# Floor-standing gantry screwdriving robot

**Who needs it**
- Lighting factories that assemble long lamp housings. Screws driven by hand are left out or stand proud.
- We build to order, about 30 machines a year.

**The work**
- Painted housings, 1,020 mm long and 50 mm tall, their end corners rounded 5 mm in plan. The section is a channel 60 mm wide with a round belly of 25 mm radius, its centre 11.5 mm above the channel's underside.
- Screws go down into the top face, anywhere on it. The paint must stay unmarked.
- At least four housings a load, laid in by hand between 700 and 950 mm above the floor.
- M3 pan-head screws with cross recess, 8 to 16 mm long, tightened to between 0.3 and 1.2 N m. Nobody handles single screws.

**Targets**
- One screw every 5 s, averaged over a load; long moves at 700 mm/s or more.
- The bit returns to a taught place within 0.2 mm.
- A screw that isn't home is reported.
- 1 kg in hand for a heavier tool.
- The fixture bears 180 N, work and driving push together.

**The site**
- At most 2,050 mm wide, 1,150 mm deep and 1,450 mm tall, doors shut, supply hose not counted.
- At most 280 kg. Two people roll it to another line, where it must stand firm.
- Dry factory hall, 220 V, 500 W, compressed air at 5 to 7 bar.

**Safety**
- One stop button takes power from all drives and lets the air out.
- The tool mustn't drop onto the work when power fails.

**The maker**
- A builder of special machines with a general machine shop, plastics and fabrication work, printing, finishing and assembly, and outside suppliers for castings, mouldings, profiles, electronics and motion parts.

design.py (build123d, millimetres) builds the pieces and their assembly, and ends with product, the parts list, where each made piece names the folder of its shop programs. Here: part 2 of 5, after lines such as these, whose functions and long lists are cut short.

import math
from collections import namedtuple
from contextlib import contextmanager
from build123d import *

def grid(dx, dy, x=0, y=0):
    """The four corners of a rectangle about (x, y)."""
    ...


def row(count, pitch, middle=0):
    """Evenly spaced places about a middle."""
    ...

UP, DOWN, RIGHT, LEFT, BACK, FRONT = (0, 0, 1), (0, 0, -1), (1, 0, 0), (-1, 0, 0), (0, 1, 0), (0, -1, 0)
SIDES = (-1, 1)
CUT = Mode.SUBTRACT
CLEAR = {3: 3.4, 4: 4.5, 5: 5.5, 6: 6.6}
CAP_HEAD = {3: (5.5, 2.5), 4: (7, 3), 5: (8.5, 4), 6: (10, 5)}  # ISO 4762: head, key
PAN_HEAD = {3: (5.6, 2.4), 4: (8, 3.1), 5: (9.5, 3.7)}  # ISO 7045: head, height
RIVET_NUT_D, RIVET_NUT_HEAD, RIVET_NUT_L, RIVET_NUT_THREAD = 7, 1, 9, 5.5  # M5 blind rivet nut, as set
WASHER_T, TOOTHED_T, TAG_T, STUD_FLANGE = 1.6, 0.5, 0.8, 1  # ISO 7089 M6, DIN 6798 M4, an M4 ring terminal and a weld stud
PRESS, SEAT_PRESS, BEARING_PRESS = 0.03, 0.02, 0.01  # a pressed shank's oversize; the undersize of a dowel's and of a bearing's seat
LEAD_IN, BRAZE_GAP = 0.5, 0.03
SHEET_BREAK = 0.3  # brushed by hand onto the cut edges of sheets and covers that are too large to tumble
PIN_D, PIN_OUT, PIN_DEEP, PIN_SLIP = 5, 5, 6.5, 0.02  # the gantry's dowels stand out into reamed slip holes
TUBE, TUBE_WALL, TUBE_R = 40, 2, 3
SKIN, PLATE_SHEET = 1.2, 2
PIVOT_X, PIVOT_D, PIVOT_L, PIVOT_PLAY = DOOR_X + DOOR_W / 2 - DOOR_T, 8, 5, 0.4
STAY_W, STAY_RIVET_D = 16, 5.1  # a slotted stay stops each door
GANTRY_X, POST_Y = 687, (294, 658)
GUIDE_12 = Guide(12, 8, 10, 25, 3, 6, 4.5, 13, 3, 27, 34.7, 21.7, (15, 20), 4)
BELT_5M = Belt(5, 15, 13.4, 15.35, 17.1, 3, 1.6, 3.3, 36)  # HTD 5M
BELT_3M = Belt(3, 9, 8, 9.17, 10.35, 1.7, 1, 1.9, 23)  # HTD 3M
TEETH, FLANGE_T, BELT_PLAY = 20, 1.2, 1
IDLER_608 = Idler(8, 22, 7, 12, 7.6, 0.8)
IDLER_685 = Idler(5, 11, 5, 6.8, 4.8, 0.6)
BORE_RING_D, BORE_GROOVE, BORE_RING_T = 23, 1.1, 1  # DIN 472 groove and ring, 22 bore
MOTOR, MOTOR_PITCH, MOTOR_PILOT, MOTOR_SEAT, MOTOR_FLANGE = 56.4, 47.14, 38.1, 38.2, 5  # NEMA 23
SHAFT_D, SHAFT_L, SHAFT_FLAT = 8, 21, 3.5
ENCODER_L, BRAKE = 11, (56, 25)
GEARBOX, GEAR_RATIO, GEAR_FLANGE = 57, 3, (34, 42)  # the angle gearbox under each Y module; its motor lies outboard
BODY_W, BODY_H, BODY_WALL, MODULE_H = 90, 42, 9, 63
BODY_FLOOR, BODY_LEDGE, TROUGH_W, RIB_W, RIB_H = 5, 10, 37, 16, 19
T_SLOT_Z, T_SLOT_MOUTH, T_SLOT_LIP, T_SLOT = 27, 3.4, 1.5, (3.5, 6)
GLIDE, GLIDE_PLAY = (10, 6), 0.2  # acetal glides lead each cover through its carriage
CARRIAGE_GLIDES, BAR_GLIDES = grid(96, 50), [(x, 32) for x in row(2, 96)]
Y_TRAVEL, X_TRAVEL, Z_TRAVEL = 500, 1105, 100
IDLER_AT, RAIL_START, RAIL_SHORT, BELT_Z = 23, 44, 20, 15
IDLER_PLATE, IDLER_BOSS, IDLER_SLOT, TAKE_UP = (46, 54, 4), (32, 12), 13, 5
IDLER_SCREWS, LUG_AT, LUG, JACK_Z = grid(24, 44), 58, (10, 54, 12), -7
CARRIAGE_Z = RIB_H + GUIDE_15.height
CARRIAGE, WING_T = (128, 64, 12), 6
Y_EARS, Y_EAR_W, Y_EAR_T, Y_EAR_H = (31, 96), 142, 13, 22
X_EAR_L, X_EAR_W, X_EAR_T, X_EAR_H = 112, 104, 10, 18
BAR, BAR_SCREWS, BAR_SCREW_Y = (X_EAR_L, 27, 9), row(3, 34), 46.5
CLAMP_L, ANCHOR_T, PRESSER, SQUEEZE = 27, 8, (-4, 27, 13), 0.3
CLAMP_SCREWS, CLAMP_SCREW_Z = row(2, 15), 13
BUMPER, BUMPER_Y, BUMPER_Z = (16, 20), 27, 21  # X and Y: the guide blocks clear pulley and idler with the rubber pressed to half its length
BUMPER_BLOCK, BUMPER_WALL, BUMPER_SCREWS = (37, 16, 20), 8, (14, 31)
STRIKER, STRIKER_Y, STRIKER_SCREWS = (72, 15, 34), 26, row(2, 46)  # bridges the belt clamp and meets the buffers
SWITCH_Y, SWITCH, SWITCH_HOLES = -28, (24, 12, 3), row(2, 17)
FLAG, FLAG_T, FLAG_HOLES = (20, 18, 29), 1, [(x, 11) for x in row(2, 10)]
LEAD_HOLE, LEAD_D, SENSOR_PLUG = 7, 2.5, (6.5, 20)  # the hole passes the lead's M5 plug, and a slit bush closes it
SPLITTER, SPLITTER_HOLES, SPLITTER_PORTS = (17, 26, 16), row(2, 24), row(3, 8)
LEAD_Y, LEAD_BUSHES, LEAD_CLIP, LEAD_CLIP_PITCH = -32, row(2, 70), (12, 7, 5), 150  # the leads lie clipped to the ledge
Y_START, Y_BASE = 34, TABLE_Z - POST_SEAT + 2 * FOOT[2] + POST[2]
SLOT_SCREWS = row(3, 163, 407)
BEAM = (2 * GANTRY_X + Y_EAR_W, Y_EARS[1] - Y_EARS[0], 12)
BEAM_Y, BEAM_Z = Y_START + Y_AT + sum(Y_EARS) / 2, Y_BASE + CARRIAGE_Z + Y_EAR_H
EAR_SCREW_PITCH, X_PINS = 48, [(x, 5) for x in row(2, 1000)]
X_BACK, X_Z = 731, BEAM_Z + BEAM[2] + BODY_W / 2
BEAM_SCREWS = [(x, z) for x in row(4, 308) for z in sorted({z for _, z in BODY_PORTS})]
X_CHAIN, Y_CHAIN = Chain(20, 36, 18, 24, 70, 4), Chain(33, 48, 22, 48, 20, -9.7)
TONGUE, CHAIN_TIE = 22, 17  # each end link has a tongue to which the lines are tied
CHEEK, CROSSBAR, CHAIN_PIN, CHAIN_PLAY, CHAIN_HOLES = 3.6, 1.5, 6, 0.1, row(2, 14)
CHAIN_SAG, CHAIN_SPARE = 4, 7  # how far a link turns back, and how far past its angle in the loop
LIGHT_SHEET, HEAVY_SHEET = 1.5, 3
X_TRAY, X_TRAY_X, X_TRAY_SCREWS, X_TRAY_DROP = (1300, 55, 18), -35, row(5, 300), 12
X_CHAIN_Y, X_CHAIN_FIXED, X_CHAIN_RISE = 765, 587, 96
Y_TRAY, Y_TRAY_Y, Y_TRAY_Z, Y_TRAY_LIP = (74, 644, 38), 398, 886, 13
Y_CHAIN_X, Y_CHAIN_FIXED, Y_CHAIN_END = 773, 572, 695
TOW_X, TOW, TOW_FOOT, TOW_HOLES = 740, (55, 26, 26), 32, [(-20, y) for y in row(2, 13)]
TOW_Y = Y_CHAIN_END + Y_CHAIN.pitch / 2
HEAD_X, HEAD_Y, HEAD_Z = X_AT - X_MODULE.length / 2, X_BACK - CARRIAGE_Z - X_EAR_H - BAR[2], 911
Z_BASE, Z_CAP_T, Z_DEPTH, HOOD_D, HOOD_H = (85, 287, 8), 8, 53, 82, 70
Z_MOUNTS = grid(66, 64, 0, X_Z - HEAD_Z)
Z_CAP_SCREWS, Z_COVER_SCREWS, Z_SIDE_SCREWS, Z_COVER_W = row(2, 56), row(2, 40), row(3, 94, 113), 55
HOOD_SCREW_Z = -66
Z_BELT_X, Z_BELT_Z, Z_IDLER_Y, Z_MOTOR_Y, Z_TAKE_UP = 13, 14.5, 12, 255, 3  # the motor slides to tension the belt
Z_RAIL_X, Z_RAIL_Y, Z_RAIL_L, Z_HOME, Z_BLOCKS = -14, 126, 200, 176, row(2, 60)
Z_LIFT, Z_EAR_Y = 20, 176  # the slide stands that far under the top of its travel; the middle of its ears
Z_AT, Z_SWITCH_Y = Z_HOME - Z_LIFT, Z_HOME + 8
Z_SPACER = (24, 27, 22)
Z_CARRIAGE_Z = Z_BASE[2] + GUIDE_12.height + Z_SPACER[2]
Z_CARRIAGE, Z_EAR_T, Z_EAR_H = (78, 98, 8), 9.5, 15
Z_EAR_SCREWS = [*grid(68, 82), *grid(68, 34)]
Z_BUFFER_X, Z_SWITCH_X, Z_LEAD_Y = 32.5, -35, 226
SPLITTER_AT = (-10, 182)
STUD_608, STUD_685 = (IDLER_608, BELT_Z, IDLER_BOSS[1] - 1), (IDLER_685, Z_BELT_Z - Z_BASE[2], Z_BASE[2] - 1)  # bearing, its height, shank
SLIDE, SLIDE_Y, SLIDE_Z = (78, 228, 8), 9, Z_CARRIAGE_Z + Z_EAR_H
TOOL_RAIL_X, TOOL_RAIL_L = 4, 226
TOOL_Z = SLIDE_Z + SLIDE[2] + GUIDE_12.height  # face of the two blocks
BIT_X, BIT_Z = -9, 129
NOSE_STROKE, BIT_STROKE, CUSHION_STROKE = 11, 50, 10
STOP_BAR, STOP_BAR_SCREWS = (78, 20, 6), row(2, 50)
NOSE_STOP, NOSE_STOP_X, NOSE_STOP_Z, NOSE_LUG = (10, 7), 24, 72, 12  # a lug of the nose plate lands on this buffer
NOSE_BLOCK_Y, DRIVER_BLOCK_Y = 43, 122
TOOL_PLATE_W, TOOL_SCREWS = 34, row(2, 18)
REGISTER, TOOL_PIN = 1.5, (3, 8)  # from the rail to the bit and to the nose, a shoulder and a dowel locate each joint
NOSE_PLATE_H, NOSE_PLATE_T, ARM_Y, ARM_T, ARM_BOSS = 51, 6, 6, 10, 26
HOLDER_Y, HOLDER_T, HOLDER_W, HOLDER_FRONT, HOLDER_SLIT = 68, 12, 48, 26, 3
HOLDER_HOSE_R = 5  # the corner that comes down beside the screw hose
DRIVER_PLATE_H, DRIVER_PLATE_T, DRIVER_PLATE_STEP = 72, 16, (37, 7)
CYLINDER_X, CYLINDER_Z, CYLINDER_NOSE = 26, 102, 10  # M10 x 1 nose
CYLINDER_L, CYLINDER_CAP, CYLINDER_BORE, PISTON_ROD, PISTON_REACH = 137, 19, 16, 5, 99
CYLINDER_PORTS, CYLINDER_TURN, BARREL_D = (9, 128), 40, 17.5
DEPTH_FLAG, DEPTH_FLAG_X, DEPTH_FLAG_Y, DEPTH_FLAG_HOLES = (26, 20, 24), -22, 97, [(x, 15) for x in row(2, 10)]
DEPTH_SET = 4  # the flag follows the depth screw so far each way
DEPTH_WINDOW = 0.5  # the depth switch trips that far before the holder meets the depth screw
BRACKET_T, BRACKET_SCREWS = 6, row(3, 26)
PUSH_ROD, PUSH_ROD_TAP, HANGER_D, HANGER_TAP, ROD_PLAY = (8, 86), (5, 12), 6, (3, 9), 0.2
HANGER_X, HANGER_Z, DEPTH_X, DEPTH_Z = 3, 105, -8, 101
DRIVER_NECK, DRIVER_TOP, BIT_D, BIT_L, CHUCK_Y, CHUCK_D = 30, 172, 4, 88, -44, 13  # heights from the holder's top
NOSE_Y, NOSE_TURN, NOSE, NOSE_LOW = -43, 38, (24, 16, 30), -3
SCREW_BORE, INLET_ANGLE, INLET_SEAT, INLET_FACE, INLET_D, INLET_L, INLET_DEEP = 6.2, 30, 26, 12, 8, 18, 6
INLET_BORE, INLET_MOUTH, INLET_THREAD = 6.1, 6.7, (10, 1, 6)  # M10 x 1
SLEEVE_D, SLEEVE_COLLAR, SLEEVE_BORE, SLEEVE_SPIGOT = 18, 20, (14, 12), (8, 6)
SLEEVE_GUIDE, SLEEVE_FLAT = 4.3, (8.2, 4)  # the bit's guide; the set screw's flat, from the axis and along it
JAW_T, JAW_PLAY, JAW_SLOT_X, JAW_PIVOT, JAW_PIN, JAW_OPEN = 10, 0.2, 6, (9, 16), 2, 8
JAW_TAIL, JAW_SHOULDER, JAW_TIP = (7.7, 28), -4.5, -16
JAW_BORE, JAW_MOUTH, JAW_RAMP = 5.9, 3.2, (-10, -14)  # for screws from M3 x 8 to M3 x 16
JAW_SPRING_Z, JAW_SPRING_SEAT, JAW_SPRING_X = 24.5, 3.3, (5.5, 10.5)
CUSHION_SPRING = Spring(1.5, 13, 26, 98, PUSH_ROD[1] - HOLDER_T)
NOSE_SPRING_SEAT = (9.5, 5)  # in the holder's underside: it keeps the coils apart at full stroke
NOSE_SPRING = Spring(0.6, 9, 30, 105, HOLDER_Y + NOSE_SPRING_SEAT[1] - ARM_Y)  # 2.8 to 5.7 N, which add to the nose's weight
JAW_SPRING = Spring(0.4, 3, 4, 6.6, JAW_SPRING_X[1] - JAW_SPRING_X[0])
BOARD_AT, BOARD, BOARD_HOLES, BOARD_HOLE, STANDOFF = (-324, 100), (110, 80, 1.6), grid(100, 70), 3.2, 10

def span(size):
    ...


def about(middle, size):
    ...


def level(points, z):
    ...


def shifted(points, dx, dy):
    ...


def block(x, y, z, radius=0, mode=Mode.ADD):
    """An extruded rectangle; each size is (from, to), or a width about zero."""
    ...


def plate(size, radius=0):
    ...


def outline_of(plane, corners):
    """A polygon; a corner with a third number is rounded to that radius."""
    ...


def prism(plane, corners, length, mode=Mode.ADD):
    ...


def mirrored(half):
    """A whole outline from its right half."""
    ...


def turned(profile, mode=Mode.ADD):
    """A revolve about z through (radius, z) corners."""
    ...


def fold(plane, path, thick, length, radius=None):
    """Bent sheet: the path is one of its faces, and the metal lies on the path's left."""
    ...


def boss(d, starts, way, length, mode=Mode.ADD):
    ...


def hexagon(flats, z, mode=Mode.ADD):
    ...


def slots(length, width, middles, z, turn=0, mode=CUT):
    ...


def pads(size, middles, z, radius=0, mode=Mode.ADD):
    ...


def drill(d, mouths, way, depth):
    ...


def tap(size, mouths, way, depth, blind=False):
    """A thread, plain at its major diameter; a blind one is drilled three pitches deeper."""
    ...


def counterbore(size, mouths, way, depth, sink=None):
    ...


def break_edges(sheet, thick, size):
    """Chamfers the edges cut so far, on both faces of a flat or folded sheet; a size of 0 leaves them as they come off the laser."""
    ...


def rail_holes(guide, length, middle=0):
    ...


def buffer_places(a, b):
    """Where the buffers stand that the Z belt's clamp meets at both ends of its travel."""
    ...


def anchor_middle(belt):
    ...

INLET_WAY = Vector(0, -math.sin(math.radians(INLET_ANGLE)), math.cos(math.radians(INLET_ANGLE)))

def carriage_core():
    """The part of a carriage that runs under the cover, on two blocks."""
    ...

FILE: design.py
def make_x_carriage():
    ears = row(2, X_EAR_W - X_EAR_T)
    with BuildPart() as carriage:
        core, end, ear = CARRIAGE[1] / 2, CARRIAGE[0] / 2, X_EAR_L / 2
        half = [(core, -end), (core, -ear, 6), (X_EAR_W / 2, -ear), (X_EAR_W / 2, ear), (core, ear, 6), (core, end)]
        prism(Plane.YX, mirrored(half), (-WING_T, 0))
        pads((X_EAR_L, X_EAR_T), [(0, y) for y in ears], (0, X_EAR_H))
        carriage_core()
        tap(4, [(x, s * BAR_SCREW_Y, X_EAR_H) for x in BAR_SCREWS for s in SIDES], DOWN, 12.5, blind=True)
    return carriage.part


def make_carriage_bar():
    length, wide, thick = BAR
    with BuildPart() as bar:
        block(length, (X_EAR_W / 2 - wide, X_EAR_W / 2), (0, thick))
        chamfer(bar.edges().filter_by(Axis.Z).group_by(Axis.Y)[-1], 3)
        counterbore(4, [(x, BAR_SCREW_Y, thick) for x in BAR_SCREWS], DOWN, thick)
        drill(GLIDE[0], level(BAR_GLIDES, MODULE_H + GLIDE_PLAY - CARRIAGE_Z - X_EAR_H), UP, GLIDE[1])
        tap(5, [(x, y + HEAD_Z - X_Z, thick) for x, y in Z_MOUNTS[1::2]], DOWN, thick)
    return bar.part


def glide_profile():
    """A glide from its running face to its pressed foot, as (radius, z)."""
    r, high = GLIDE[0] / 2 + 0.04, GLIDE[1]
    return [(r - LEAD_IN, 0), (r, -LEAD_IN), (r, 2 * LEAD_IN - high), (r - LEAD_IN, -high)]


def make_cover_glide():
    with BuildPart() as glide:
        turned([(0, 0), *glide_profile(), (0, -GLIDE[1])])
    return glide.part


def make_striker():
    length, thick, high = STRIKER
    notch = CLAMP_L / 2 + 2
    with BuildPart() as striker:
        prism(Plane.XZ, mirrored([(notch, -3.5, 3.5), (notch, -high, 1), (length / 2, -high), (length / 2, 0)]), thick)
        tap(5, [(x, 0, 0) for x in STRIKER_SCREWS], DOWN, 12, blind=True)
    return striker.part


def make_buffer_block():
    length, wide, high = BUMPER_BLOCK
    with BuildPart() as part:
        block((0, length), wide, (0, BUMPER_WALL))
        block((0, BUMPER_WALL), wide, (0, high))
        drill(CLEAR[5], [(x, 0, 0) for x in BUMPER_SCREWS], UP, BUMPER_WALL)
        tap(5, [(0, 0, BUMPER_Z - BODY_LEDGE)], RIGHT, BUMPER_WALL)
    return part.part


def beam_ear_screws():
    return [hole for s in SIDES for hole in grid(Y_EAR_W - Y_EAR_T, EAR_SCREW_PITCH, s * GANTRY_X)]


def beam_dowels():
    """Only the right end is dowelled: the left one finds its place on its screws' clearance, and the slim posts give the last tenth."""
    return [(x, 0) for x in row(2, Y_EAR_W - Y_EAR_T, GANTRY_X)]


def make_beam_plate():
    thick = BEAM[2]
    with BuildPart() as beam:
        plate(BEAM)
        counterbore(5, level(beam_ear_screws(), thick), DOWN, thick)
        drill(PIN_D + PIN_SLIP, level(beam_dowels(), thick), DOWN, thick)
        drill(PIN_D - SEAT_PRESS, [(x, X_BACK - z - BEAM_Y, thick) for x, z in X_PINS], DOWN, thick)
        drill(CLEAR[5], [(x, X_BACK - z - BEAM_Y, thick) for x, z in BEAM_SCREWS], DOWN, thick)
        tap(4, level(shifted(TOW_HOLES, TOW_X, TOW_Y - BEAM_Y), thick), DOWN, thick)
    return beam.part


def belt_anchor(belt, top):
    """Hangs from a carriage inside the belt's loop, and takes its teeth; z is 0 at the belt's middle."""
    face, edge = belt.back - SQUEEZE, belt.width / 2 + 1
    block(CLAMP_L, (face - ANCHOR_T, face), (-edge, top))
    block(CLAMP_L, (belt.land, face), (-edge, edge + 1), mode=CUT)
    with BuildSketch(Plane.XZ.offset(-belt.land)) as grooves:
        with Locations(*[(x, -edge) for x in row(CLAMP_L // belt.pitch, belt.pitch)]):
            SlotOverall(4 * edge + 1.4, belt.groove, rotation=90)
    extrude(grooves.sketch, amount=belt.land - belt.tip + 0.2, mode=CUT)
    tap(4, [(x, face, CLAMP_SCREW_Z) for x in CLAMP_SCREWS], FRONT, ANCHOR_T)
    tap(4, [(x, anchor_middle(belt), top) for x in CLAMP_SCREWS], DOWN, 10, blind=True)


def make_belt_anchor():
    with BuildPart() as anchor:
        belt_anchor(BELT_5M, CARRIAGE_Z - BELT_Z)
    return anchor.part


def make_z_belt_anchor():
    with BuildPart() as anchor:
        belt_anchor(BELT_3M, Z_CARRIAGE_Z - Z_BELT_Z)
    return anchor.part


def make_pressure_plate():
    low, high, thick = PRESSER
    with BuildPart() as presser:
        block(CLAMP_L, (low, high), (0, thick))
        counterbore(4, [(x, CLAMP_SCREW_Z, thick) for x in CLAMP_SCREWS], DOWN, thick)
    return presser.part


def make_idler_plate():
    length, wide, thick = IDLER_PLATE
    with BuildPart() as slider:
        block(length, wide, (-thick, 0))
        block(length, IDLER_BOSS[0], (-IDLER_BOSS[1], 0))
        slots(CLEAR[4] + TAKE_UP, CLEAR[4], IDLER_SCREWS, (-thick, 0))
        drill(IDLER_608.bore, [(0, 0, 0)], DOWN, IDLER_BOSS[1])
    return slider.part


def make_jack_lug():
    with BuildPart() as lug:
        block(LUG[0], LUG[1], (-LUG[2], 0))
        drill(CLEAR[4], [(0, y, 0) for _, y in IDLER_SCREWS[:2]], DOWN, LUG[2])
        tap(4, [(LUG[0] / 2, 0, JACK_Z)], LEFT, LUG[0])
    return lug.part


def stud_profile(idler, belt_z, shank):
    """Pressed shank, collar, and a journal for two bearings, as (radius, z)."""
    pressed, journal, seat, end = (idler.bore + PRESS) / 2, idler.bore / 2, belt_z - idler.wide, belt_z + idler.wide + 3
    return [(pressed - LEAD_IN / 2, -shank), (pressed, LEAD_IN - shank), (pressed, 0), (idler.collar / 2, 0),
            (idler.collar / 2, seat), (journal, seat), (journal, end - LEAD_IN), (journal - LEAD_IN, end)]


def stud_groove(idler, belt_z):
    return belt_z + idler.wide, belt_z + idler.wide + idler.ring + 0.1


def idler_stud(idler, belt_z, shank):
    profile = stud_profile(idler, belt_z, shank)
    turned([(0, profile[0][1]), *profile, (0, profile[-1][1])])
    low, high = stud_groove(idler, belt_z)
    turned([(idler.groove / 2, low), (idler.bore, low), (idler.bore, high), (idler.groove / 2, high)], CUT)


def make_idler_stud():
    with BuildPart() as stud:
        idler_stud(*STUD_608)
    return stud.part


def make_z_idler_stud():
    with BuildPart() as stud:
        idler_stud(*STUD_685)
    return stud.part


def flag_sheet(wide, foot, blade):
    fold(Plane.YZ, [(foot, 0), (-FLAG_T / 2, 0), (-FLAG_T / 2, -blade)], FLAG_T, wide)


def make_home_flag():
    with BuildPart() as flag:
        flag_sheet(*FLAG)
        drill(CLEAR[3], level(FLAG_HOLES, 0), DOWN, FLAG_T)
    return flag.part


def make_depth_flag():
    with BuildPart() as flag:
        flag_sheet(*DEPTH_FLAG)
        slots(CLEAR[3] + 2 * DEPTH_SET, CLEAR[3], DEPTH_FLAG_HOLES, (-FLAG_T, 0))  # it is set with the depth screw
    return flag.part


def make_x_chain_tray(edge_break=SHEET_BREAK):
    length, wide, leg = X_TRAY
    with BuildPart() as tray:
        fold(Plane.YZ, [(wide, 0), (0, 0), (0, -leg)], PLATE_SHEET, length)
        break_edges(tray, PLATE_SHEET, edge_break)
        drill(CLEAR[4], [(x, 0, -X_TRAY_DROP) for x in X_TRAY_SCREWS], BACK, PLATE_SHEET)
        drill(CLEAR[3], [(X_CHAIN_FIXED + X_CHAIN.pitch / 2 - X_TRAY_X, X_CHAIN_Y - X_BACK + y, 0) for y in CHAIN_HOLES], DOWN, PLATE_SHEET)
    return tray.part


def make_y_chain_tray(edge_break=SHEET_BREAK):
    wide, length, leg = Y_TRAY
    with BuildPart() as tray:
        fold(Plane.XZ, [(0, leg), (0, 0), (wide, 0), (wide, Y_TRAY_LIP)], PLATE_SHEET, length)
        break_edges(tray, PLATE_SHEET, edge_break)
        drill(CLEAR[3], [(0, Y_START + s - Y_TRAY_Y, Y_BASE + T_SLOT_Z - Y_TRAY_Z) for s in SLOT_SCREWS], RIGHT, PLATE_SHEET)
        lane = Y_CHAIN_X - GANTRY_X - BODY_W / 2
        drill(CLEAR[3], [(lane + x, Y_CHAIN_FIXED + Y_CHAIN.pitch / 2 - Y_TRAY_Y, 0) for x in CHAIN_HOLES], UP, PLATE_SHEET)
    return tray.part


def make_tow_bracket():
    reach, wide, high = TOW
    with BuildPart() as tow:
        fold(Plane.XZ, [(-TOW_FOOT, 0), (0, 0), (0, high - HEAVY_SHEET), (reach, high - HEAVY_SHEET)], HEAVY_SHEET, wide)
        drill(CLEAR[4], level(TOW_HOLES, 0), UP, HEAVY_SHEET)
        drill(CLEAR[3], [(Y_CHAIN_X - TOW_X + x, 0, high) for x in CHAIN_HOLES], DOWN, HEAVY_SHEET)
    return tow.part


# ---------------------------------------------------------------- Z module
# Level plates of the head are drawn as they lie: x to the right, y to the rear, z up.

def make_z_base():
    wide, high, thick = Z_BASE
    with BuildPart() as base:
        block(wide, (0, high), (0, thick))
        slots(MOTOR_SEAT + Z_TAKE_UP, MOTOR_SEAT, [(Z_BELT_X, Z_MOTOR_Y)], (0, thick), 90)
        slots(CLEAR[4] + Z_TAKE_UP, CLEAR[4], grid(MOTOR_PITCH, MOTOR_PITCH, Z_BELT_X, Z_MOTOR_Y), (0, thick), 90)
        drill(IDLER_685.bore, [(Z_BELT_X, Z_IDLER_Y, 0)], UP, thick)
        drill(LEAD_HOLE, [(Z_SWITCH_X, Z_LEAD_Y, 0)], UP, thick)
        counterbore(5, level(Z_MOUNTS, thick), DOWN, thick)
        tap(6, [(Z_BUFFER_X, y, 0) for y in buffer_places(Z_HOME, Z_HOME - Z_TRAVEL)], UP, thick)
        small = [(Z_RAIL_X, y) for y in rail_holes(GUIDE_12, Z_RAIL_L, Z_RAIL_Y)] + [(Z_SWITCH_X, Z_SWITCH_Y + y) for y in SWITCH_HOLES]
        tap(3, level(small + [(SPLITTER_AT[0] + x, SPLITTER_AT[1]) for x in SPLITTER_HOLES], 0), UP, thick)
        for y, way in ((0, BACK), (high, FRONT)):
            tap(3, [(x, y, thick / 2) for x in Z_CAP_SCREWS], way, 7, blind=True)
        for s in SIDES:
            tap(3, [(s * wide / 2, y, thick / 2) for y in Z_SIDE_SCREWS], (-s, 0, 0), 6, blind=True)
    return base.part


def z_cap(rear):
    block(Z_BASE[0], (-Z_DEPTH, rear), (0, Z_CAP_T))
    counterbore(3, [(x, -Z_BASE[2] / 2, Z_CAP_T) for x in Z_CAP_SCREWS], DOWN, Z_CAP_T)
    tap(3, [(x, -Z_DEPTH, Z_CAP_T / 2) for x in Z_COVER_SCREWS], BACK, 6, blind=True)


def make_z_bottom_cap():
    with BuildPart() as cap:
        z_cap(0)
    return cap.part


def make_z_top_cap():
    with BuildPart() as cap:
        z_cap(HOOD_D)
        tap(3, [(x, HOOD_D, Z_CAP_T / 2) for x in Z_COVER_SCREWS], FRONT, 6, blind=True)
        for s in SIDES:
            tap(3, [(s * Z_BASE[0] / 2, -HOOD_SCREW_Z, Z_CAP_T / 2)], (-s, 0, 0), 6, blind=True)
    return cap.part


def z_cover_screws():
    return [(x, y) for x in Z_COVER_SCREWS for y in (-Z_CAP_T / 2, Z_BASE[1] + Z_CAP_T / 2)]


def z_side_screws():
    return [(-Z_BASE[2] / 2, y) for y in Z_SIDE_SCREWS] + [(-HOOD_SCREW_Z, Z_BASE[1] + Z_CAP_T / 2)]


def make_z_front_cover(edge_break=SHEET_BREAK):
    top, neck = Z_BASE[1] + Z_CAP_T, Z_EAR_Y + Z_LIFT + Z_CARRIAGE[1] / 2 + 3
    with BuildPart() as cover:
        half = [(Z_COVER_W / 2, -Z_CAP_T), (Z_COVER_W / 2, neck, 2), (Z_BASE[0] / 2, neck), (Z_BASE[0] / 2, top)]
        prism(Plane.XY, mirrored(half), (0, LIGHT_SHEET))
        break_edges(cover, LIGHT_SHEET, edge_break)
        drill(CLEAR[3], level(z_cover_screws(), 0), UP, LIGHT_SHEET)
    return cover.part


def make_z_side_cover(edge_break=SHEET_BREAK):
    top, front = Z_BASE[1] + Z_CAP_T, -Z_DEPTH - LIGHT_SHEET
    with BuildPart() as cover:
        corners = [(front, -Z_CAP_T, 1), (0, -Z_CAP_T, 1), (0, top - HOOD_H, 3), (HOOD_D, top - HOOD_H, 3), (HOOD_D, top, 1), (front, top, 1)]
        prism(Plane.XY, corners, (0, LIGHT_SHEET))
        break_edges(cover, LIGHT_SHEET, edge_break)
        drill(CLEAR[3], level(z_side_screws(), 0), UP, LIGHT_SHEET)
    return cover.part


def x_chain_seat():
    """Where the X chain's moving end is screwed down, from the head's origin."""
    return (X_CHAIN.pitch - Z_BASE[0]) / 2, X_CHAIN_Y - HEAD_Y, X_Z + BODY_W / 2 + X_CHAIN_RISE - HEAD_Z


def make_z_rear_cover():  # its shelf tows the X chain
    x, y, z = x_chain_seat()
    top, under = Z_BASE[1] + Z_CAP_T, z - HEAVY_SHEET
    with BuildPart() as cover:
        fold(Plane.YZ, [(HOOD_D, top), (HOOD_D, under), (y + X_CHAIN.width / 2 + 2, under)], HEAVY_SHEET, Z_BASE[0])
        drill(CLEAR[3], [(s, HOOD_D, top - Z_CAP_T / 2) for s in Z_COVER_SCREWS], BACK, HEAVY_SHEET)
        drill(CLEAR[3], [(x, y + s, z) for s in CHAIN_HOLES], DOWN, HEAVY_SHEET)
        block((x + X_CHAIN.pitch, Z_BASE[0]), (HOOD_D, 2 * y), (under, z + 2 * HEAVY_SHEET), mode=CUT)  # the motor's and the sensors' cables go down here
    return cover.part


def make_z_spacer():
    with BuildPart() as spacer:
        plate(Z_SPACER)
        drill(CLEAR[3], level(grid(*GUIDE_12.holes), 0), UP, Z_SPACER[2])
    return spacer.part


def upright_block_screws(x, y):
    return grid(*reversed(GUIDE_12.holes), x, y)


def make_z_carriage():
    (wide, high, thick), ears = Z_CARRIAGE, Z_EAR_Y - Z_AT
    with BuildPart() as carriage:
        block(wide, (-high / 2, ears + high / 2), (0, thick))
        pads((Z_EAR_T, high), [(x, ears) for x in row(2, wide - Z_EAR_T)], (0, Z_EAR_H))
        counterbore(3, level([hole for y in Z_BLOCKS for hole in upright_block_screws(Z_RAIL_X, y)], thick), DOWN, thick)
        counterbore(4, [(Z_BELT_X + anchor_middle(BELT_3M), y, thick) for y in CLAMP_SCREWS], DOWN, thick)
        tap(3, [(Z_SWITCH_X + x, y, 0) for y, x in FLAG_HOLES], UP, thick)
        tap(4, level(shifted(Z_EAR_SCREWS, 0, ears), 0), UP, Z_EAR_H)
    return carriage.part


# ---------------------------------------------------------------- driver slide and nose

def depth_switch_y():
    return DEPTH_FLAG_Y - DEPTH_FLAG[0] / 2 - BIT_STROKE + DEPTH_WINDOW


def make_slide_plate():
    wide, high, thick = SLIDE
    with BuildPart() as slide:
        block(wide, (0, high), (0, thick))
        counterbore(4, level(shifted(Z_EAR_SCREWS, 0, Z_EAR_Y - SLIDE_Y), thick), DOWN, thick)
        tap(3, [(TOOL_RAIL_X, y, 0) for y in rail_holes(GUIDE_12, TOOL_RAIL_L, high / 2)], UP, thick)
        tap(3, [(DEPTH_FLAG_X, depth_switch_y() + y - SLIDE_Y, 0) for y in SWITCH_HOLES], UP, thick)
        tap(4, [(x, high, thick / 2) for x in BRACKET_SCREWS], FRONT, 12, blind=True)
        tap(4, [(x, 0, thick / 2) for x in STOP_BAR_SCREWS], BACK, 8, blind=True)
    return slide.part


def make_stop_bar():
    with BuildPart() as bar:
        block(STOP_BAR[0], (-STOP_BAR[1], 0), (0, STOP_BAR[2]), 1)
        drill(CLEAR[4], [(x, -SLIDE[2] / 2, 0) for x in STOP_BAR_SCREWS], UP, STOP_BAR[2])
        tap(4, [(NOSE_STOP_X, SLIDE_Z - NOSE_STOP_Z, 0)], UP, STOP_BAR[2])
    return bar.part


def make_cylinder_bracket():
    half, reach = SLIDE[0] / 2, SLIDE_Z - CYLINDER_Z
    rim = half - CYLINDER_X
    with BuildPart() as bracket:
        corners = [(half, 0), (-half, 0), (-half, -20, 2), (half - 2 * rim, -20, 8), (half - 2 * rim, reach - 12, 4), (half, reach - 12, 4)]
        prism(Plane.XY, corners, (0, BRACKET_T))
        drill(CYLINDER_NOSE + 0.2, [(CYLINDER_X, reach, 0)], UP, BRACKET_T)
        drill(CLEAR[4], [(x, -SLIDE[2] / 2, 0) for x in BRACKET_SCREWS], UP, BRACKET_T)
    return bracket.part


def make_driver_plate():
    step, relief = DRIVER_PLATE_STEP
    with BuildPart() as part:
        block(TOOL_PLATE_W, (0, DRIVER_PLATE_H), (0, DRIVER_PLATE_T))
        block((GUIDE_12.width / 2, TOOL_PLATE_W / 2), (step, DRIVER_PLATE_H), (-REGISTER, 0))  # bears on the block's datum side
        block(TOOL_PLATE_W, (0, step), (0, relief), mode=CUT)  # passes over the nose plate
        block(TOOL_PLATE_W, (0, HOLDER_T), (DRIVER_PLATE_T - REGISTER, DRIVER_PLATE_T), mode=CUT)  # the holder's seat
        counterbore(3, level(upright_block_screws(0, DRIVER_BLOCK_Y - HOLDER_Y), DRIVER_PLATE_T), DOWN, DRIVER_PLATE_T)
        counterbore(4, [(x, HOLDER_T / 2, relief) for x in TOOL_SCREWS], UP, DRIVER_PLATE_T - relief)
        drill(TOOL_PIN[0] - SEAT_PRESS, [(0, HOLDER_T / 2, 0)], UP, DRIVER_PLATE_T)
        tap(3, [(DEPTH_FLAG_X + x - TOOL_RAIL_X, DEPTH_FLAG_Y + y - HOLDER_Y, 0) for y, x in DEPTH_FLAG_HOLES], UP, DRIVER_PLATE_T)
    return part.part


def from_bit(x, z):
    """A place of the head, seen from above with the bit as origin."""
    return x - BIT_X, BIT_Z - z


def pinch_screw():
    return HOLDER_W / 2, -(DRIVER_NECK / 2 + HOLDER_FRONT) / 2, HOLDER_T / 2

def make_driver_holder():
    half, rear = HOLDER_W / 2, BIT_Z - TOOL_Z - DRIVER_PLATE_T + REGISTER
    x, y = from_bit(CYLINDER_X, CYLINDER_Z)
    with BuildPart() as holder:
        corners = [(-half, rear), (-half, -HOLDER_FRONT, 1), (half, -HOLDER_FRONT, HOLDER_HOSE_R), (half, 0, 8), (x + 8, y - 6, 4), (x + 8, rear)]
        prism(Plane.XY, corners, (0, HOLDER_T))
        drill(DRIVER_NECK, [(0, 0, 0)], UP, HOLDER_T)
        block(HOLDER_SLIT, (-HOLDER_FRONT, 0), (0, HOLDER_T), mode=CUT)
        tap(4, [pinch_screw()], LEFT, HOLDER_W)
        counterbore(4, [pinch_screw()], LEFT, half, half / 2)
        drill(PUSH_ROD[0] + ROD_PLAY, [(x, y, 0)], UP, HOLDER_T)
        for d, depth in ((HANGER_D + ROD_PLAY, HOLDER_T), NOSE_SPRING_SEAT):
            drill(d, [(*from_bit(HANGER_X, HANGER_Z), 0)], UP, depth)
        tap(4, [(TOOL_RAIL_X - BIT_X + s, rear, HOLDER_T / 2) for s in TOOL_SCREWS], FRONT, 10.5, blind=True)
        drill(TOOL_PIN[0] + PIN_SLIP, [(TOOL_RAIL_X - BIT_X, rear, HOLDER_T / 2)], FRONT, TOOL_PIN[1] / 2 + 1)
    return holder.part


def tapped_rod(d, length, size, depth):
    boss(d, [(0, 0, 0)], UP, length)
    for z, way in ((0, UP), (length, DOWN)):
        tap(size, [(0, 0, z)], way, depth, blind=True)


def make_push_rod():
    with BuildPart() as rod:
        tapped_rod(*PUSH_ROD, *PUSH_ROD_TAP)
    return rod.part


def make_hanger_rod():
    with BuildPart() as rod:
        tapped_rod(HANGER_D, HOLDER_Y + HOLDER_T - ARM_Y, *HANGER_TAP)
    return rod.part


def make_nose_plate():
    left, side, lug = -TOOL_PLATE_W / 2, GUIDE_12.width / 2, SLIDE_Y + NOSE_STOP[1] + NOSE_STROKE - ARM_Y
    with BuildPart() as part:
        block((left, side + NOSE_LUG), (-REGISTER, NOSE_PLATE_H), (0, NOSE_PLATE_T))
        block((side, side + NOSE_LUG), (lug, NOSE_PLATE_H), (-NOSE_LUG + 1, 0))  # the stop lug also bears on the block's datum side
        counterbore(3, level(upright_block_screws(0, NOSE_BLOCK_Y - ARM_Y), NOSE_PLATE_T), DOWN, NOSE_PLATE_T)
        tap(3, [(x, -REGISTER, NOSE_PLATE_T / 2) for x in TOOL_SCREWS], BACK, 9, blind=True)
        drill(TOOL_PIN[0] + PIN_SLIP, [(0, -REGISTER, NOSE_PLATE_T / 2)], BACK, TOOL_PIN[1] / 2 + 1)
    return part.part


def arm_screws():
    return [from_bit(TOOL_RAIL_X + x, TOOL_Z + NOSE_PLATE_T / 2) for x in TOOL_SCREWS]


def make_nose_arm():
    (left, right), rear, half = about(TOOL_RAIL_X - BIT_X, TOOL_PLATE_W), BIT_Z - TOOL_Z, ARM_BOSS / 2
    with BuildPart() as arm:
        corners = [(left, rear), (-half, half), (-half, -half / 2), (-half / 2, -half), (half / 2, -half), (half, -half / 2), (right, rear / 2), (right, rear)]
        prism(Plane.XY, corners, (0, ARM_T))
        drill(SLEEVE_D, [(0, 0, 0)], UP, ARM_T)
        block((2 * left - half, right), (rear - NOSE_PLATE_T, rear), (ARM_T - REGISTER, ARM_T), mode=CUT)  # the nose plate's seat
        drill(TOOL_PIN[0] - SEAT_PRESS, [(*from_bit(TOOL_RAIL_X, TOOL_Z + NOSE_PLATE_T / 2), 0)], UP, ARM_T)
        drill(CLEAR[3], level(arm_screws() + [from_bit(HANGER_X, HANGER_Z)], 0), UP, ARM_T)
        tap(4, [(*from_bit(DEPTH_X, DEPTH_Z), 0)], UP, ARM_T)
        tap(4, [(-half, 0, ARM_T / 2)], RIGHT, half)
    return arm.part


def sleeve_profile():
    """The nose sleeve's outside, from the spigot in the nose block up to the shank in the arm."""
    spigot, shank, collar = (SLEEVE_SPIGOT[0] + PRESS) / 2, (SLEEVE_D - 0.04) / 2, ARM_Y - ARM_T - NOSE_Y - NOSE[2]
    return [(spigot - LEAD_IN / 2, -SLEEVE_SPIGOT[1]), (spigot, LEAD_IN - SLEEVE_SPIGOT[1]), (spigot, 0), (NOSE[1] / 2 - LEAD_IN, 0),
            (SLEEVE_COLLAR / 2, collar - 3), (SLEEVE_COLLAR / 2, collar), (shank, collar), (shank, collar + ARM_T - LEAD_IN), (shank - LEAD_IN, collar + ARM_T)]


def make_nose_sleeve():
    profile, guide, (bore, deep) = sleeve_profile(), SLEEVE_GUIDE / 2, SLEEVE_BORE
    top = profile[-1][1]
    well = [(bore / 2, top), (bore / 2, top - deep), (guide + LEAD_IN, top - deep), (guide, top - deep - 0.6 * LEAD_IN)]  # takes the chuck at full stroke
    with BuildPart() as sleeve:
        turned([(guide, profile[0][1]), *profile, *well])
        block((-SLEEVE_D, -SLEEVE_FLAT[0]), SLEEVE_D, about(top - ARM_T / 2, SLEEVE_FLAT[1]), mode=CUT)  # clocks and holds the nose
    return sleeve.part


def make_nose_block():
    wide, deep, top = NOSE
    seat, across = INLET_WAY * INLET_SEAT, Vector(0, INLET_WAY.Z, -INLET_WAY.Y) * (INLET_FACE / 2)
    high, low = seat + across, seat - across
    with BuildPart() as nose:
        corners = [(deep / 2, NOSE_LOW), (deep / 2, top), (high.Y, top), (high.Y, high.Z, 3.2), (low.Y, low.Z), (low.Y, 12, 2), (-deep / 2, NOSE_LOW, 2)]
        prism(Plane.YZ, corners, wide)
        for s in SIDES:
            block((s * JAW_SLOT_X, s * wide), JAW_T + JAW_PLAY, (NOSE_LOW, top), mode=CUT)
            drill(JAW_SPRING_SEAT, [(s * JAW_SPRING_X[0], 0, JAW_SPRING_Z)], (s, 0, 0), 1)
        drill(JAW_PIN - SEAT_PRESS, [(s * JAW_PIVOT[0], deep / 2, JAW_PIVOT[1]) for s in SIDES], FRONT, deep)
        drill(SCREW_BORE, [(0, 0, top)], DOWN, top - NOSE_LOW)
        drill(SCREW_BORE, [seat], -INLET_WAY, INLET_SEAT - 0.6)
        for d, mouth, way, depth in ((SLEEVE_SPIGOT[0], Vector(0, 0, top), Vector(DOWN), SLEEVE_SPIGOT[1] + 1), (INLET_D + BRAZE_GAP, seat, -INLET_WAY, INLET_DEEP)):
            drill(d, [mouth], way, depth)
            with Locations(Plane(mouth + way * depth, z_dir=way)):  # the drill's point
                Cone(d / 2, 1, 0.3 * (d - 2), align=(Align.CENTER, Align.CENTER, Align.MIN), mode=CUT)
    return nose.part


def inlet_profile():
    """The inlet's outside, from the spigot in the nose block up to the thread for the hose's fitting."""
    size, _, length = INLET_THREAD
    return [((INLET_D - LEAD_IN) / 2, 0), (INLET_D / 2, LEAD_IN), (INLET_D / 2, INLET_L - length - 1), (size / 2, INLET_L - length),
            (size / 2, INLET_L - LEAD_IN), (size / 2 - LEAD_IN, INLET_L)]


def make_inlet_tube():
    bore = INLET_BORE / 2
    with BuildPart() as inlet:
        turned([(bore, 0), *inlet_profile(), (INLET_MOUTH / 2, INLET_L), (bore, INLET_L - LEAD_IN)])
    return inlet.part


def jaw_channel():
    """The V groove of a jaw, as (radius of the circle that the shut jaws enclose, z): lead-in, head's way, ramp, shank's way."""
    return [(JAW_BORE / 2 + 0.3, JAW_SHOULDER), (JAW_BORE / 2, JAW_SHOULDER - 1), (JAW_BORE / 2, JAW_RAMP[0]), (JAW_MOUTH / 2, JAW_RAMP[1]), (JAW_MOUTH / 2, JAW_TIP)]


def make_jaw():
    out, inner, heel, shoulder = NOSE[0] / 2, JAW_SLOT_X + 0.4, JAW_SLOT_X, JAW_SHOULDER  # the heel centres the jaw on the block
    with BuildPart() as groove:  # the head bears on two flat ramps, which wedge the jaw open
        for radius, z in jaw_channel():
            apex = radius * math.sqrt(2)
            add(outline_of(Plane.XY.offset(z), [(apex - JAW_T, -JAW_T), (apex, 0, JAW_MOUTH / 2), (apex - JAW_T, JAW_T)]))
        loft(ruled=True)
    with BuildPart() as jaw:
        corners = [(0, JAW_TIP), (2.8, JAW_TIP), (5.2, JAW_RAMP[0], 4), (out, shoulder + 2, 4), (out, JAW_TAIL[1]), JAW_TAIL,
                   (JAW_TAIL[0], JAW_PIVOT[1] + 5, 2), (inner, JAW_PIVOT[1] + 2), (heel, shoulder, 1.6), (0, shoulder)]
        prism(Plane.XZ, corners, JAW_T)
        add(groove.part, mode=CUT)
        drill(JAW_PIN + 0.15, [(JAW_PIVOT[0], JAW_T / 2, JAW_PIVOT[1])], FRONT, JAW_T)
        drill(JAW_SPRING_SEAT, [(JAW_SPRING_X[1], 0, JAW_SPRING_Z)], LEFT, JAW_SPRING.fitted)
    return jaw.part


def coil(spring):
    with BuildPart() as part:
        boss(spring.outer, [(0, 0, 0)], UP, spring.fitted)
        drill(spring.outer - 2 * spring.wire, [(0, 0, 0)], UP, spring.fitted)
    return part.part


def make_cushion_spring():
    return coil(CUSHION_SPRING)


def make_nose_spring():
    return coil(NOSE_SPRING)


def make_jaw_spring():
    return coil(JAW_SPRING)


# ---------------------------------------------------------------- bought: fasteners

def shank(size, length):
    return [(0, -length), (0.38 * size, -length), (size / 2, 0.12 * size - length), (size / 2, 0)]


def make_cap_screw(size, length):
    head, key = CAP_HEAD[size]
    with BuildPart() as screw:
        turned([*shank(size, length), (head / 2, 0), (head / 2, 0.9 * size), (0.45 * head, size), (0, size)])
        hexagon(key, (0.45 * size, size), CUT)
    return screw.part


def make_pan_screw(size, length):
    head, high = PAN_HEAD[size]
    with BuildPart() as screw:
        turned([*shank(size, length), (head / 2, 0), (head / 2, high, 0.65 * high), (0, high)])
        for arms in ((size, size / 5), (size / 5, size)):
            block(*arms, (0.4 * high, high), mode=CUT)
    return screw.part


def make_hex_bolt(size, length, flats):
    with BuildPart() as bolt:
        turned([*shank(size, length), (0, 0)])
        hexagon(flats, (0, 0.4 * flats))
    return bolt.part


def make_set_screw(size, length):
    with BuildPart() as screw:
        turned([*shank(size, length), (0, 0)])
        hexagon(size / 2, (-size / 2, 0), CUT)
    return screw.part


def make_nut(size, flats, high):
    with BuildPart() as nut:
        hexagon(flats, (0, high))
        drill(size, [(0, 0, 0)], UP, high)
    return nut.part


def make_lock_nut(size, flats):  # ISO 10511
    with BuildPart() as nut:
        hexagon(flats, (0, 0.8 * size))
        turned([(0, 0), (0.47 * flats, 0), (0.47 * flats, size + 1, 0.5), (0, size + 1)])
        drill(size, [(0, 0, 0)], UP, size + 1)
    return nut.part


def make_square_nut():  # DIN 562 M3
    with BuildPart() as nut:
        plate((5.5, 5.5, 1.8))
        drill(3, [(0, 0, 0)], UP, 1.8)
    return nut.part


def make_ring(bore, outside, high):
    with BuildPart() as ring:
        turned([(bore / 2, 0), (outside / 2, 0), (outside / 2, high), (bore / 2, high)])
    return ring.part


def make_dowel(d, length):
    with BuildPart() as pin:
        boss(d, [(0, 0, 0)], UP, length)
        chamfer(pin.edges().filter_by(GeomType.CIRCLE), d / 10)
    return pin.part


def make_circlip(bore, outside, thick, gap):
    with BuildPart() as clip:
        add(make_ring(bore, outside, thick))
        block(gap, (-outside, 0), (0, thick), mode=CUT)
    return clip.part


def make_shoulder_screw(size, length, shoulder):
    with BuildPart() as screw:
        turned([*shank(size, length), (PIVOT_D / 2, 0), (PIVOT_D / 2, shoulder), (6.5, shoulder), (6.5, shoulder + 5.5), (0, shoulder + 5.5)])
        hexagon(4, (shoulder + 2, shoulder + 5.5), CUT)
    return screw.part


def make_stay_rivet():
    stem, neck = STAY_RIVET_D / 2, PLATE_SHEET + PIVOT_PLAY
    with BuildPart() as rivet:
        turned([(0, -SKIN - 1), (3.8, -SKIN - 1), (3.8, -SKIN), (stem, -SKIN), (stem, 0), (PIVOT_D / 2, 0), (PIVOT_D / 2, neck), (6, neck), (6, neck + 1.5), (0, neck + 1.5)])
    return rivet.part


def make_weld_stud():  # ISO 13918 PT M4 x 10
    with BuildPart() as stud:
        turned([(0, 0), (2.75, 0), (2.75, STUD_FLANGE), (2, STUD_FLANGE), (2, 10), (0, 10)])
    return stud.part


def make_rivet_nut():
    body, collar = RIVET_NUT_D / 2, -TUBE_WALL - 1.2
    with BuildPart() as nut:
        turned([(0, RIVET_NUT_HEAD), (5, RIVET_NUT_HEAD), (5, 0), (body, 0), (body, -TUBE_WALL), (4.7, -TUBE_WALL), (4.7, collar), (body, collar),
                (body, -RIVET_NUT_L), (0, -RIVET_NUT_L)])
        tap(5, [(0, 0, -RIVET_NUT_L)], UP, RIVET_NUT_THREAD)
        drill(5.6, [(0, 0, RIVET_NUT_THREAD - RIVET_NUT_L)], UP, RIVET_NUT_L)
    return nut.part


def make_toothed_washer():  # DIN 6798 A M4, pressed flat
    with BuildPart() as washer:
        with BuildSketch():
            Circle(4)
            Circle(2.15, mode=CUT)
            with PolarLocations(4, 11):
                Rectangle(1.8, 0.5, mode=CUT)
        extrude(amount=TOOTHED_T)
    return washer.part


def make_standoff():
    with BuildPart() as standoff:
        hexagon(5.5, (0, STANDOFF))
        boss(3, [(0, 0, 0)], DOWN, 6)
        drill(3, [(0, 0, STANDOFF)], DOWN, 7)
    return standoff.part


def make_grommet(hole, panel):
    r = hole / 2
    with BuildPart() as grommet:
        turned([(r - 3, -2.5, 1), (r + 1.5, -2.5, 1), (r + 1.5, 0), (r, 0), (r, panel), (r + 1.5, panel), (r + 1.5, panel + 2.5, 1), (r - 3, panel + 2.5, 1)])
    return grommet.part


def make_lead_bush():
    with BuildPart() as bush:
        turned([(LEAD_D / 2, -1.5), (5, -1.5, 0.8), (5, 0), (LEAD_HOLE / 2, 0), (LEAD_HOLE / 2, 7, 0.8), (LEAD_D / 2, 7)])
    return bush.part


def make_cable_tie(wide, high):
    """A 2.5 mm tie, closed round a bundle of that section."""
    with BuildPart() as tie:
        slots(wide + 2, high + 2, [(0, 0)], span(2.5), mode=Mode.ADD)
        block(4.5, (high / 2, high / 2 + 4), 4.5, 0.5)
        slots(wide, high, [(0, 0)], span(2.5))
    return tie.part


def make_chain_tie(chain):
    """A 2.5 mm tie round an end link's tongue and the lines that lie on it."""
    wide, low, high = chain.width - 2 * CHEEK, -MOTOR_CABLE_D / 2 - CROSSBAR, MOTOR_CABLE_D / 2
    with BuildPart() as tie:
        block(2.5, wide + 2, (low - 1, high + 1))
        fillet(tie.edges().filter_by(Axis.X), 1)
        block(4.5, 4.5, (high, high + 4), 0.5)
        block(4.5, wide, (low, high), mode=CUT)
    return tie.part


# ---------------------------------------------------------------- bought: guides and drives

def rail_bar(guide, length, play=0, mode=Mode.ADD):
    w, n, h = guide.rail_w / 2 + play, guide.waist / 2 + play, guide.rail_h
    half = [(w, -play), (w, 0.45 * h), (n, 0.58 * h), (n, 0.68 * h), (w, 0.8 * h), (w, 0.95 * h + play), (w - 0.05 * h, h + play)]
    prism(Plane.YZ, mirrored(half), length, mode)


def make_guide_rail(guide, length):
    mouths = [(x, 0, guide.rail_h) for x in rail_holes(guide, length)]
    with BuildPart() as rail:
        rail_bar(guide, length)
        drill(guide.screw + 0.5, mouths, DOWN, guide.rail_h)
        drill(guide.head, mouths, DOWN, guide.sink)
    return rail.part


def make_guide_block(guide):
    with BuildPart() as runner:
        block(guide.steel, guide.width, (guide.gap, guide.height))
        block(guide.length, guide.width - 1, (guide.gap, guide.height - 1))  # end caps with their wipers
        rail_bar(guide, guide.length, 0.05, CUT)
        tap(guide.screw, level(grid(*guide.holes), guide.height), DOWN, guide.deep)
    return runner.part


def make_belt(belt, behind, ahead):
    """A toothed loop about its clamp, whose pulleys lie so far behind it and ahead of it."""
    run, wrap = behind + ahead, TEETH * belt.pitch / 2

    def point(s, radius):
        side, s = (1, s) if s < run + wrap else (-1, s - run - wrap)
        angle = math.pi * max(s - run, 0) / wrap
        return (ahead - behind) / 2 + side * (min(s, run) - run / 2 + radius * math.sin(angle)), side * radius * math.cos(angle)

    tooth = ((-belt.root / 2, belt.land), (-belt.crest / 2, belt.tip), (belt.crest / 2, belt.tip), (belt.root / 2, belt.land))
    loop = 2 * (run + wrap)
    inside = [point((behind + k * belt.pitch + s) % loop, radius) for k in range(round(loop / belt.pitch)) for s, radius in tooth]
    with BuildSketch() as back:
        with Locations(((ahead - behind) / 2, 0)):
            SlotCenterToCenter(run, 2 * belt.back)
    with BuildPart() as part:
        extrude(Face(back.wire(), [Wire.make_polygon(inside)]).moved(Pos(Z=-belt.width / 2)), amount=belt.width, dir=UP, clean=False)
    return part.part


def toothed_wheel(belt, bore):
    """A flanged wheel about the belt's middle."""
    inner, flange = (belt.width + BELT_PLAY) / 2, belt.flange / 2
    half = [(belt.land, inner), (flange, inner), (flange, inner + FLANGE_T), (bore / 2, inner + FLANGE_T)]
    turned([*half, *[(r, -z) for r, z in reversed(half)]])
    with PolarLocations(belt.land, TEETH):
        Box(2 * (belt.land - belt.tip + 0.15), belt.groove, 2 * inner, mode=CUT)


def make_pulley(belt, screw):
    with BuildPart() as pulley:
        toothed_wheel(belt, SHAFT_D)
        tap(screw, [(0, 0, 0)], BACK, belt.land)
    return pulley.part


def make_idler(belt, idler):
    with BuildPart() as wheel:
        toothed_wheel(belt, idler.outside - 2)
        drill(idler.outside - BEARING_PRESS, [(0, 0, -idler.wide)], UP, 3 * idler.wide)  # two bearings, down to a lip
        if idler is IDLER_608:
            drill(BORE_RING_D, [(0, 0, idler.wide)], UP, BORE_GROOVE)
    return wheel.part


def gear_motor_holes():
    return [(GEAR_FLANGE[1], y, z) for y, z in grid(MOTOR_PITCH, MOTOR_PITCH, 0, -GEARBOX / 2)]


def make_gearbox():
    """NEMA 23 faces on top and toward +x."""
    axis = -GEARBOX / 2
    with BuildPart() as case:
        block(GEARBOX, GEARBOX, (-GEARBOX, 0), 3)
        pads((19, 19), grid(MOTOR, MOTOR), (-GEARBOX, -MOTOR_FLANGE), 4.5, CUT)
        boss(MOTOR_PILOT, [(0, 0, 0)], UP, 1.6)
        boss(36, [(0, 0, axis)], RIGHT, GEAR_FLANGE[0])
        block(GEAR_FLANGE, MOTOR, about(axis, MOTOR))
        drill(5.1, level(grid(MOTOR_PITCH, MOTOR_PITCH), 0), DOWN, MOTOR_FLANGE)
        drill(SHAFT_D + 0.2, [(0, 0, 2)], DOWN, GEARBOX - 2)
        for d, deep in ((MOTOR_SEAT, 2), (16.2, GEAR_FLANGE[1])):
            drill(d, [(GEAR_FLANGE[1], 0, axis)], LEFT, deep)
        tap(4, gear_motor_holes(), LEFT, GEAR_FLANGE[1] - GEAR_FLANGE[0])
    return case.part


def make_gearbox_input():
    """The pinion's hub, which takes the motor's shaft by its flat; z is 0 at the motor's face."""
    with BuildPart() as hub:
        boss(16, [(0, 0, 7)], UP, GEAR_FLANGE[1] - 7 - SHAFT_D / 2 - 0.5)
        drill(SHAFT_D, [(0, 0, 7)], UP, SHAFT_L - 7)
        block(SHAFT_D, (SHAFT_FLAT, SHAFT_D / 2), (7, SHAFT_L))
    return hub.part


def make_end_buffer(size, stud, length):
    with BuildPart() as buffer:
        turned([*shank(stud, length), (size[0] / 2, 0), (size[0] / 2, size[1], 1), (0, size[1])])
    return buffer.part


def motor_socket(length):
    """Where the keyed plug of a motor's hybrid cable sits."""
    return MOTOR / 2 + 7, 0, ENCODER_L - length


def make_motor(length):
    half, corner = MOTOR / 2, MOTOR / 2 - 4
    with BuildPart() as motor:
        prism(Plane.XY, mirrored([(corner, -half), (half, -corner), (half, corner), (corner, half)]), (-length, 0))
        pads((19, 19), grid(MOTOR, MOTOR), (-length, -MOTOR_FLANGE), 4.5, CUT)  # room for the screws' heads
        turned([(half - 0.5, ENCODER_L - length), (MOTOR, ENCODER_L - length - 0.5), (MOTOR, ENCODER_L - length + 0.5)], CUT)  # the encoder's cap
        boss(MOTOR_PILOT, [(0, 0, 0)], UP, 1.6)
        block((half - 1, motor_socket(length)[0]), 18, about(ENCODER_L - length, 12))
        drill(5.1, level(grid(MOTOR_PITCH, MOTOR_PITCH), 0), DOWN, MOTOR_FLANGE)
        drill(SHAFT_D + 0.2, [(0, 0, 2)], DOWN, length - 2)
    return motor.part


def make_motor_shaft(length):
    with BuildPart() as shaft:
        boss(SHAFT_D, [(0, 0, SHAFT_L)], DOWN, SHAFT_L + length - 4.2)
        chamfer(shaft.edges().group_by(Axis.Z)[-1], LEAD_IN / 2)
        block(SHAFT_D, (SHAFT_FLAT, SHAFT_D), (6, SHAFT_L), mode=CUT)
    return shaft.part


def make_motor_brake():
    with BuildPart() as brake:
        turned([(0, -BRAKE[1]), (BRAKE[0] / 2, -BRAKE[1], 2), (BRAKE[0] / 2, 0), (0, 0)])
    return brake.part


def make_inner_ring(idler):
    return make_ring(idler.bore, idler.collar + 0.2, idler.wide)


def make_outer_ring(idler):
    return make_ring(idler.collar + 0.3, idler.outside, idler.wide)


def make_home_switch():
    with BuildPart() as switch:
        plate(SWITCH, 2)
        pads((6, 3.5), [(0, y) for y in row(2, 8.5)], (0, 12))
        drill(3.2, [(x, 0, 0) for x in SWITCH_HOLES], UP, SWITCH[2])
    return switch.part


def make_sensor_splitter():
    with BuildPart() as splitter:
        plate((32, SPLITTER[1], 2), 2)
        plate(SPLITTER, 2)
        drill(CLEAR[3], [(x, 0, 0) for x in SPLITTER_HOLES], UP, 2)
        drill(5, [(0, y, SPLITTER[2]) for y in SPLITTER_PORTS], DOWN, 5)
    return splitter.part


def make_sensor_plug():
    d, length = SENSOR_PLUG
    with BuildPart() as plug:
        turned([(0, -4), (2.5, -4), (2.5, 0), (d / 2, 0), (d / 2, length - 6), (2, length), (0, length)])
    return plug.part


def make_lead_clip():
    (length, wide, high), r = LEAD_CLIP, LEAD_D / 2
    with BuildPart() as clip:
        plate((length, wide, 1), 1)
        prism(Plane.YZ, [(-r - 1, 1), (-r, 1), (-r, 1 + LEAD_D), (r, 1 + LEAD_D), (r, 3), (r + 1, 3), (r + 1, high, 1), (-r - 1, high, 1)], length / 2)
    return clip.part


def make_chain_link(chain, kind="plain"):
    """One link from its eye at x = 0 to its pin; the chain bends toward +z."""
    pitch, half, r = chain.pitch, chain.width / 2, chain.height / 2
    swing = (-CHAIN_SAG, chain.bend + CHAIN_SPARE)
    with BuildPart() as link:
        for offset, pin, way, free in ((half, pitch, 1, kind == "moving"), (half - CHEEK / 2, 0, -1, kind == "fixed")):
            with BuildSketch(Plane.XZ.offset(-offset)):
                with Locations((pitch / 2, 0)):
                    SlotCenterToCenter(pitch, 2 * r)
                for angle in () if free else swing:  # room for the neighbour's cheek
                    with Locations(Pos(pin, 0) * Rot(Z=way * angle) * Pos(way * pitch / 2, 0)):
                        SlotCenterToCenter(pitch, 2 * r + 0.8, mode=CUT)
            extrude(amount=CHEEK / 2)
        if kind != "fixed":
            drill(CHAIN_PIN + 2 * CHAIN_PLAY, [(0, half, 0)], FRONT, CHEEK / 2)
        if kind != "moving":
            boss(CHAIN_PIN, [(pitch, half - 0.3, 0)], FRONT, CHEEK / 2)
        mirror(about=Plane.XZ)
        inside, gap = 2 * (half - CHEEK), r * math.tan(math.radians(chain.bend / 2)) + 1
        if kind != "moving":
            block((0.6, pitch - 0.6), inside, (-r, CROSSBAR - r))
        if kind != "fixed":
            block((gap, pitch - gap), inside, (r - CROSSBAR, r))
        if kind == "divided":
            block(about(pitch / 2, 5), about(chain.divider, 1), 2 * (r - CROSSBAR))
        if kind in ("fixed", "moving"):
            root, s = (0, -1) if kind == "fixed" else (pitch, 1)
            bed = MOTOR_CABLE_D / 2
            tongue = [(-2, r), (r, r), (r + 3, bed + CROSSBAR), (TONGUE, bed + CROSSBAR), (TONGUE, bed), (r + 2, bed), (r - 1, r - CROSSBAR), (-2, r - CROSSBAR)]
            prism(Plane.XZ, [(root + s * x, s * z) for x, z in tongue], inside)
            drill(CLEAR[3], [(pitch / 2, y, r) for y in CHAIN_HOLES], DOWN, 2 * r)
    return link.part


# ---------------------------------------------------------------- bought: screwdriver and cylinder

def make_driver_housing():
    with BuildPart() as housing:
        with BuildSketch(Plane.XZ):
            with BuildLine():
                Spline((17, 23), (16.5, 50), (16, 80), (17, 105), (18.5, 130), (18, 147), (15, 160))
                Polyline((15, 160), (11, 162), (10.5, DRIVER_TOP), (0, DRIVER_TOP), (0, 23), (17, 23))
            make_face()
        revolve(axis=Axis.Z)
        prism(Plane.XZ, [(10, 58), (19, 70, 6), (18.5, 136), (22.5, 137), (21, 152, 8), (12, 161)], 15)  # the trigger's fairing
        for angle in (-110, -90, -70, 70, 90, 110):  # grip flutes
            with Locations(Rot(Z=angle) * Pos(17.2, 0, 54)):
                Cylinder(1.6, 48, mode=CUT)
        for x, z in grid(10, 3.5, 0, 145):  # vents
            block(about(x, 5), (-20, -16), about(z, 1.4), mode=CUT)
        block(13, (-20, -16.8), (120, 140), mode=CUT)  # rating plate's recess
        block(12, (-20, -15.5), (113, 117), mode=CUT)  # lamp window
        drill(4, [(9, -20, 153), (-10, -20, 111), (10, -20, 68)], BACK, 11)  # screw wells
        drill(2.5, [(0, -12, 166)], BACK, 4)
        drill(11, [(0, 0, DRIVER_TOP)], DOWN, 6)  # five-pin socket
    return housing.part


def make_driver_nose():
    neck = DRIVER_NECK / 2
    with BuildPart() as nose:
        turned([(0, 23), (16, 23), (16.5, 12), (18, 4), (18, 0), (neck, 0), (neck, -17, 1), (11, -19), (10, -32, 1), (CHUCK_D / 2 + 0.1, -32), (CHUCK_D / 2 + 0.1, -10), (0, -10)])
    return nose.part


def make_driver_trigger():
    with BuildPart() as trigger:
        prism(Plane.XZ, [(18.97, 74), (25, 72, 2), (22.5, 112, 60), (22, 135), (18.51, 135)], 12)
    return trigger.part


def make_driver_spindle():
    with BuildPart() as spindle:
        turned([(0, -10.1), (0, CHUCK_Y), (CHUCK_D / 2, CHUCK_Y, 0.5), (CHUCK_D / 2, -41), (5.8, -40), (5.8, -34), (CHUCK_D / 2, -33), (CHUCK_D / 2, -10.1)])
        drill(BIT_D, [(0, 0, CHUCK_Y)], UP, 20)
        block((1, BIT_D / 2), BIT_D, (CHUCK_Y + 14, CHUCK_Y + 20))  # drives the bit by its flat
    return spindle.part


def make_bit():
    r = BIT_D / 2
    with BuildPart() as bit:
        turned([(0, 0), (0.4, 0), (r, 4), (r, BIT_L), (0, BIT_L)])
        block((1, r), BIT_D, (BIT_L - 6, BIT_L), mode=CUT)
        pads((r, r), grid(r + 0.7, r + 0.7), (0, 4), mode=CUT)  # PH1 cross
    return bit.part


def make_round_plug(spigot, length):
    with BuildPart() as plug:
        turned([(0, -6), (spigot / 2, -6), (spigot / 2, 0), (8, 0), (8, 9, 1), (6.5, 10), (6, length / 2), (4, length), (0, length)])
    return plug.part


def make_ferrite(cable):
    with BuildPart() as bead:
        turned([(cable / 2, -13), (8, -13, 2.5), (8, 13, 2.5), (cable / 2, 13)])
    return bead.part


def make_cylinder():
    with BuildPart() as cylinder:
        boss(BARREL_D, [(0, 0, 0)], UP, CYLINDER_L)
        for z in CYLINDER_PORTS:
            block(CYLINDER_CAP, CYLINDER_CAP, about(z, 18), 2.5)
        boss(CYLINDER_NOSE, [(0, 0, 0)], DOWN, 12)
        drill(CYLINDER_BORE, [(0, 0, 18)], UP, CYLINDER_L - 36)
        drill(PISTON_ROD + 0.2, [(0, 0, -12)], UP, 30)
        tap(5, [(0, -CYLINDER_CAP / 2, z) for z in CYLINDER_PORTS], BACK, 5)
    return cylinder.part


def make_piston():
    with BuildPart() as piston:
        boss(CYLINDER_BORE - 0.2, [(0, 0, CYLINDER_L - 18)], DOWN, CYLINDER_L - 36 - BIT_STROKE - CUSHION_STROKE)
        boss(PISTON_ROD, [(0, 0, -PISTON_REACH)], UP, PISTON_REACH + CYLINDER_L - 20)
    return piston.part


def make_throttle():
    """A meter-out speed controller: the banjo with its push-in socket along +x."""
    with BuildPart() as body:
        boss(10, [(0, 0, 3)], UP, 10)
        boss(9, [(0, 0, 8)], RIGHT, 19)
        drill(4.2, [(19, 0, 8)], LEFT, 12)
        drill(6, [(0, 0, 3)], UP, 10)
    return body.part


def make_throttle_needle():
    with BuildPart() as needle:
        turned([(0, -4), (2.5, -4), (2.5, 0), (4, 0), (4, 3), (3, 3), (3, 17), (1.5, 17), (1.5, 22), (3.5, 22), (3.5, 27, 0.5), (0, 27)])
        hexagon(8, (13, 18))
    return needle.part
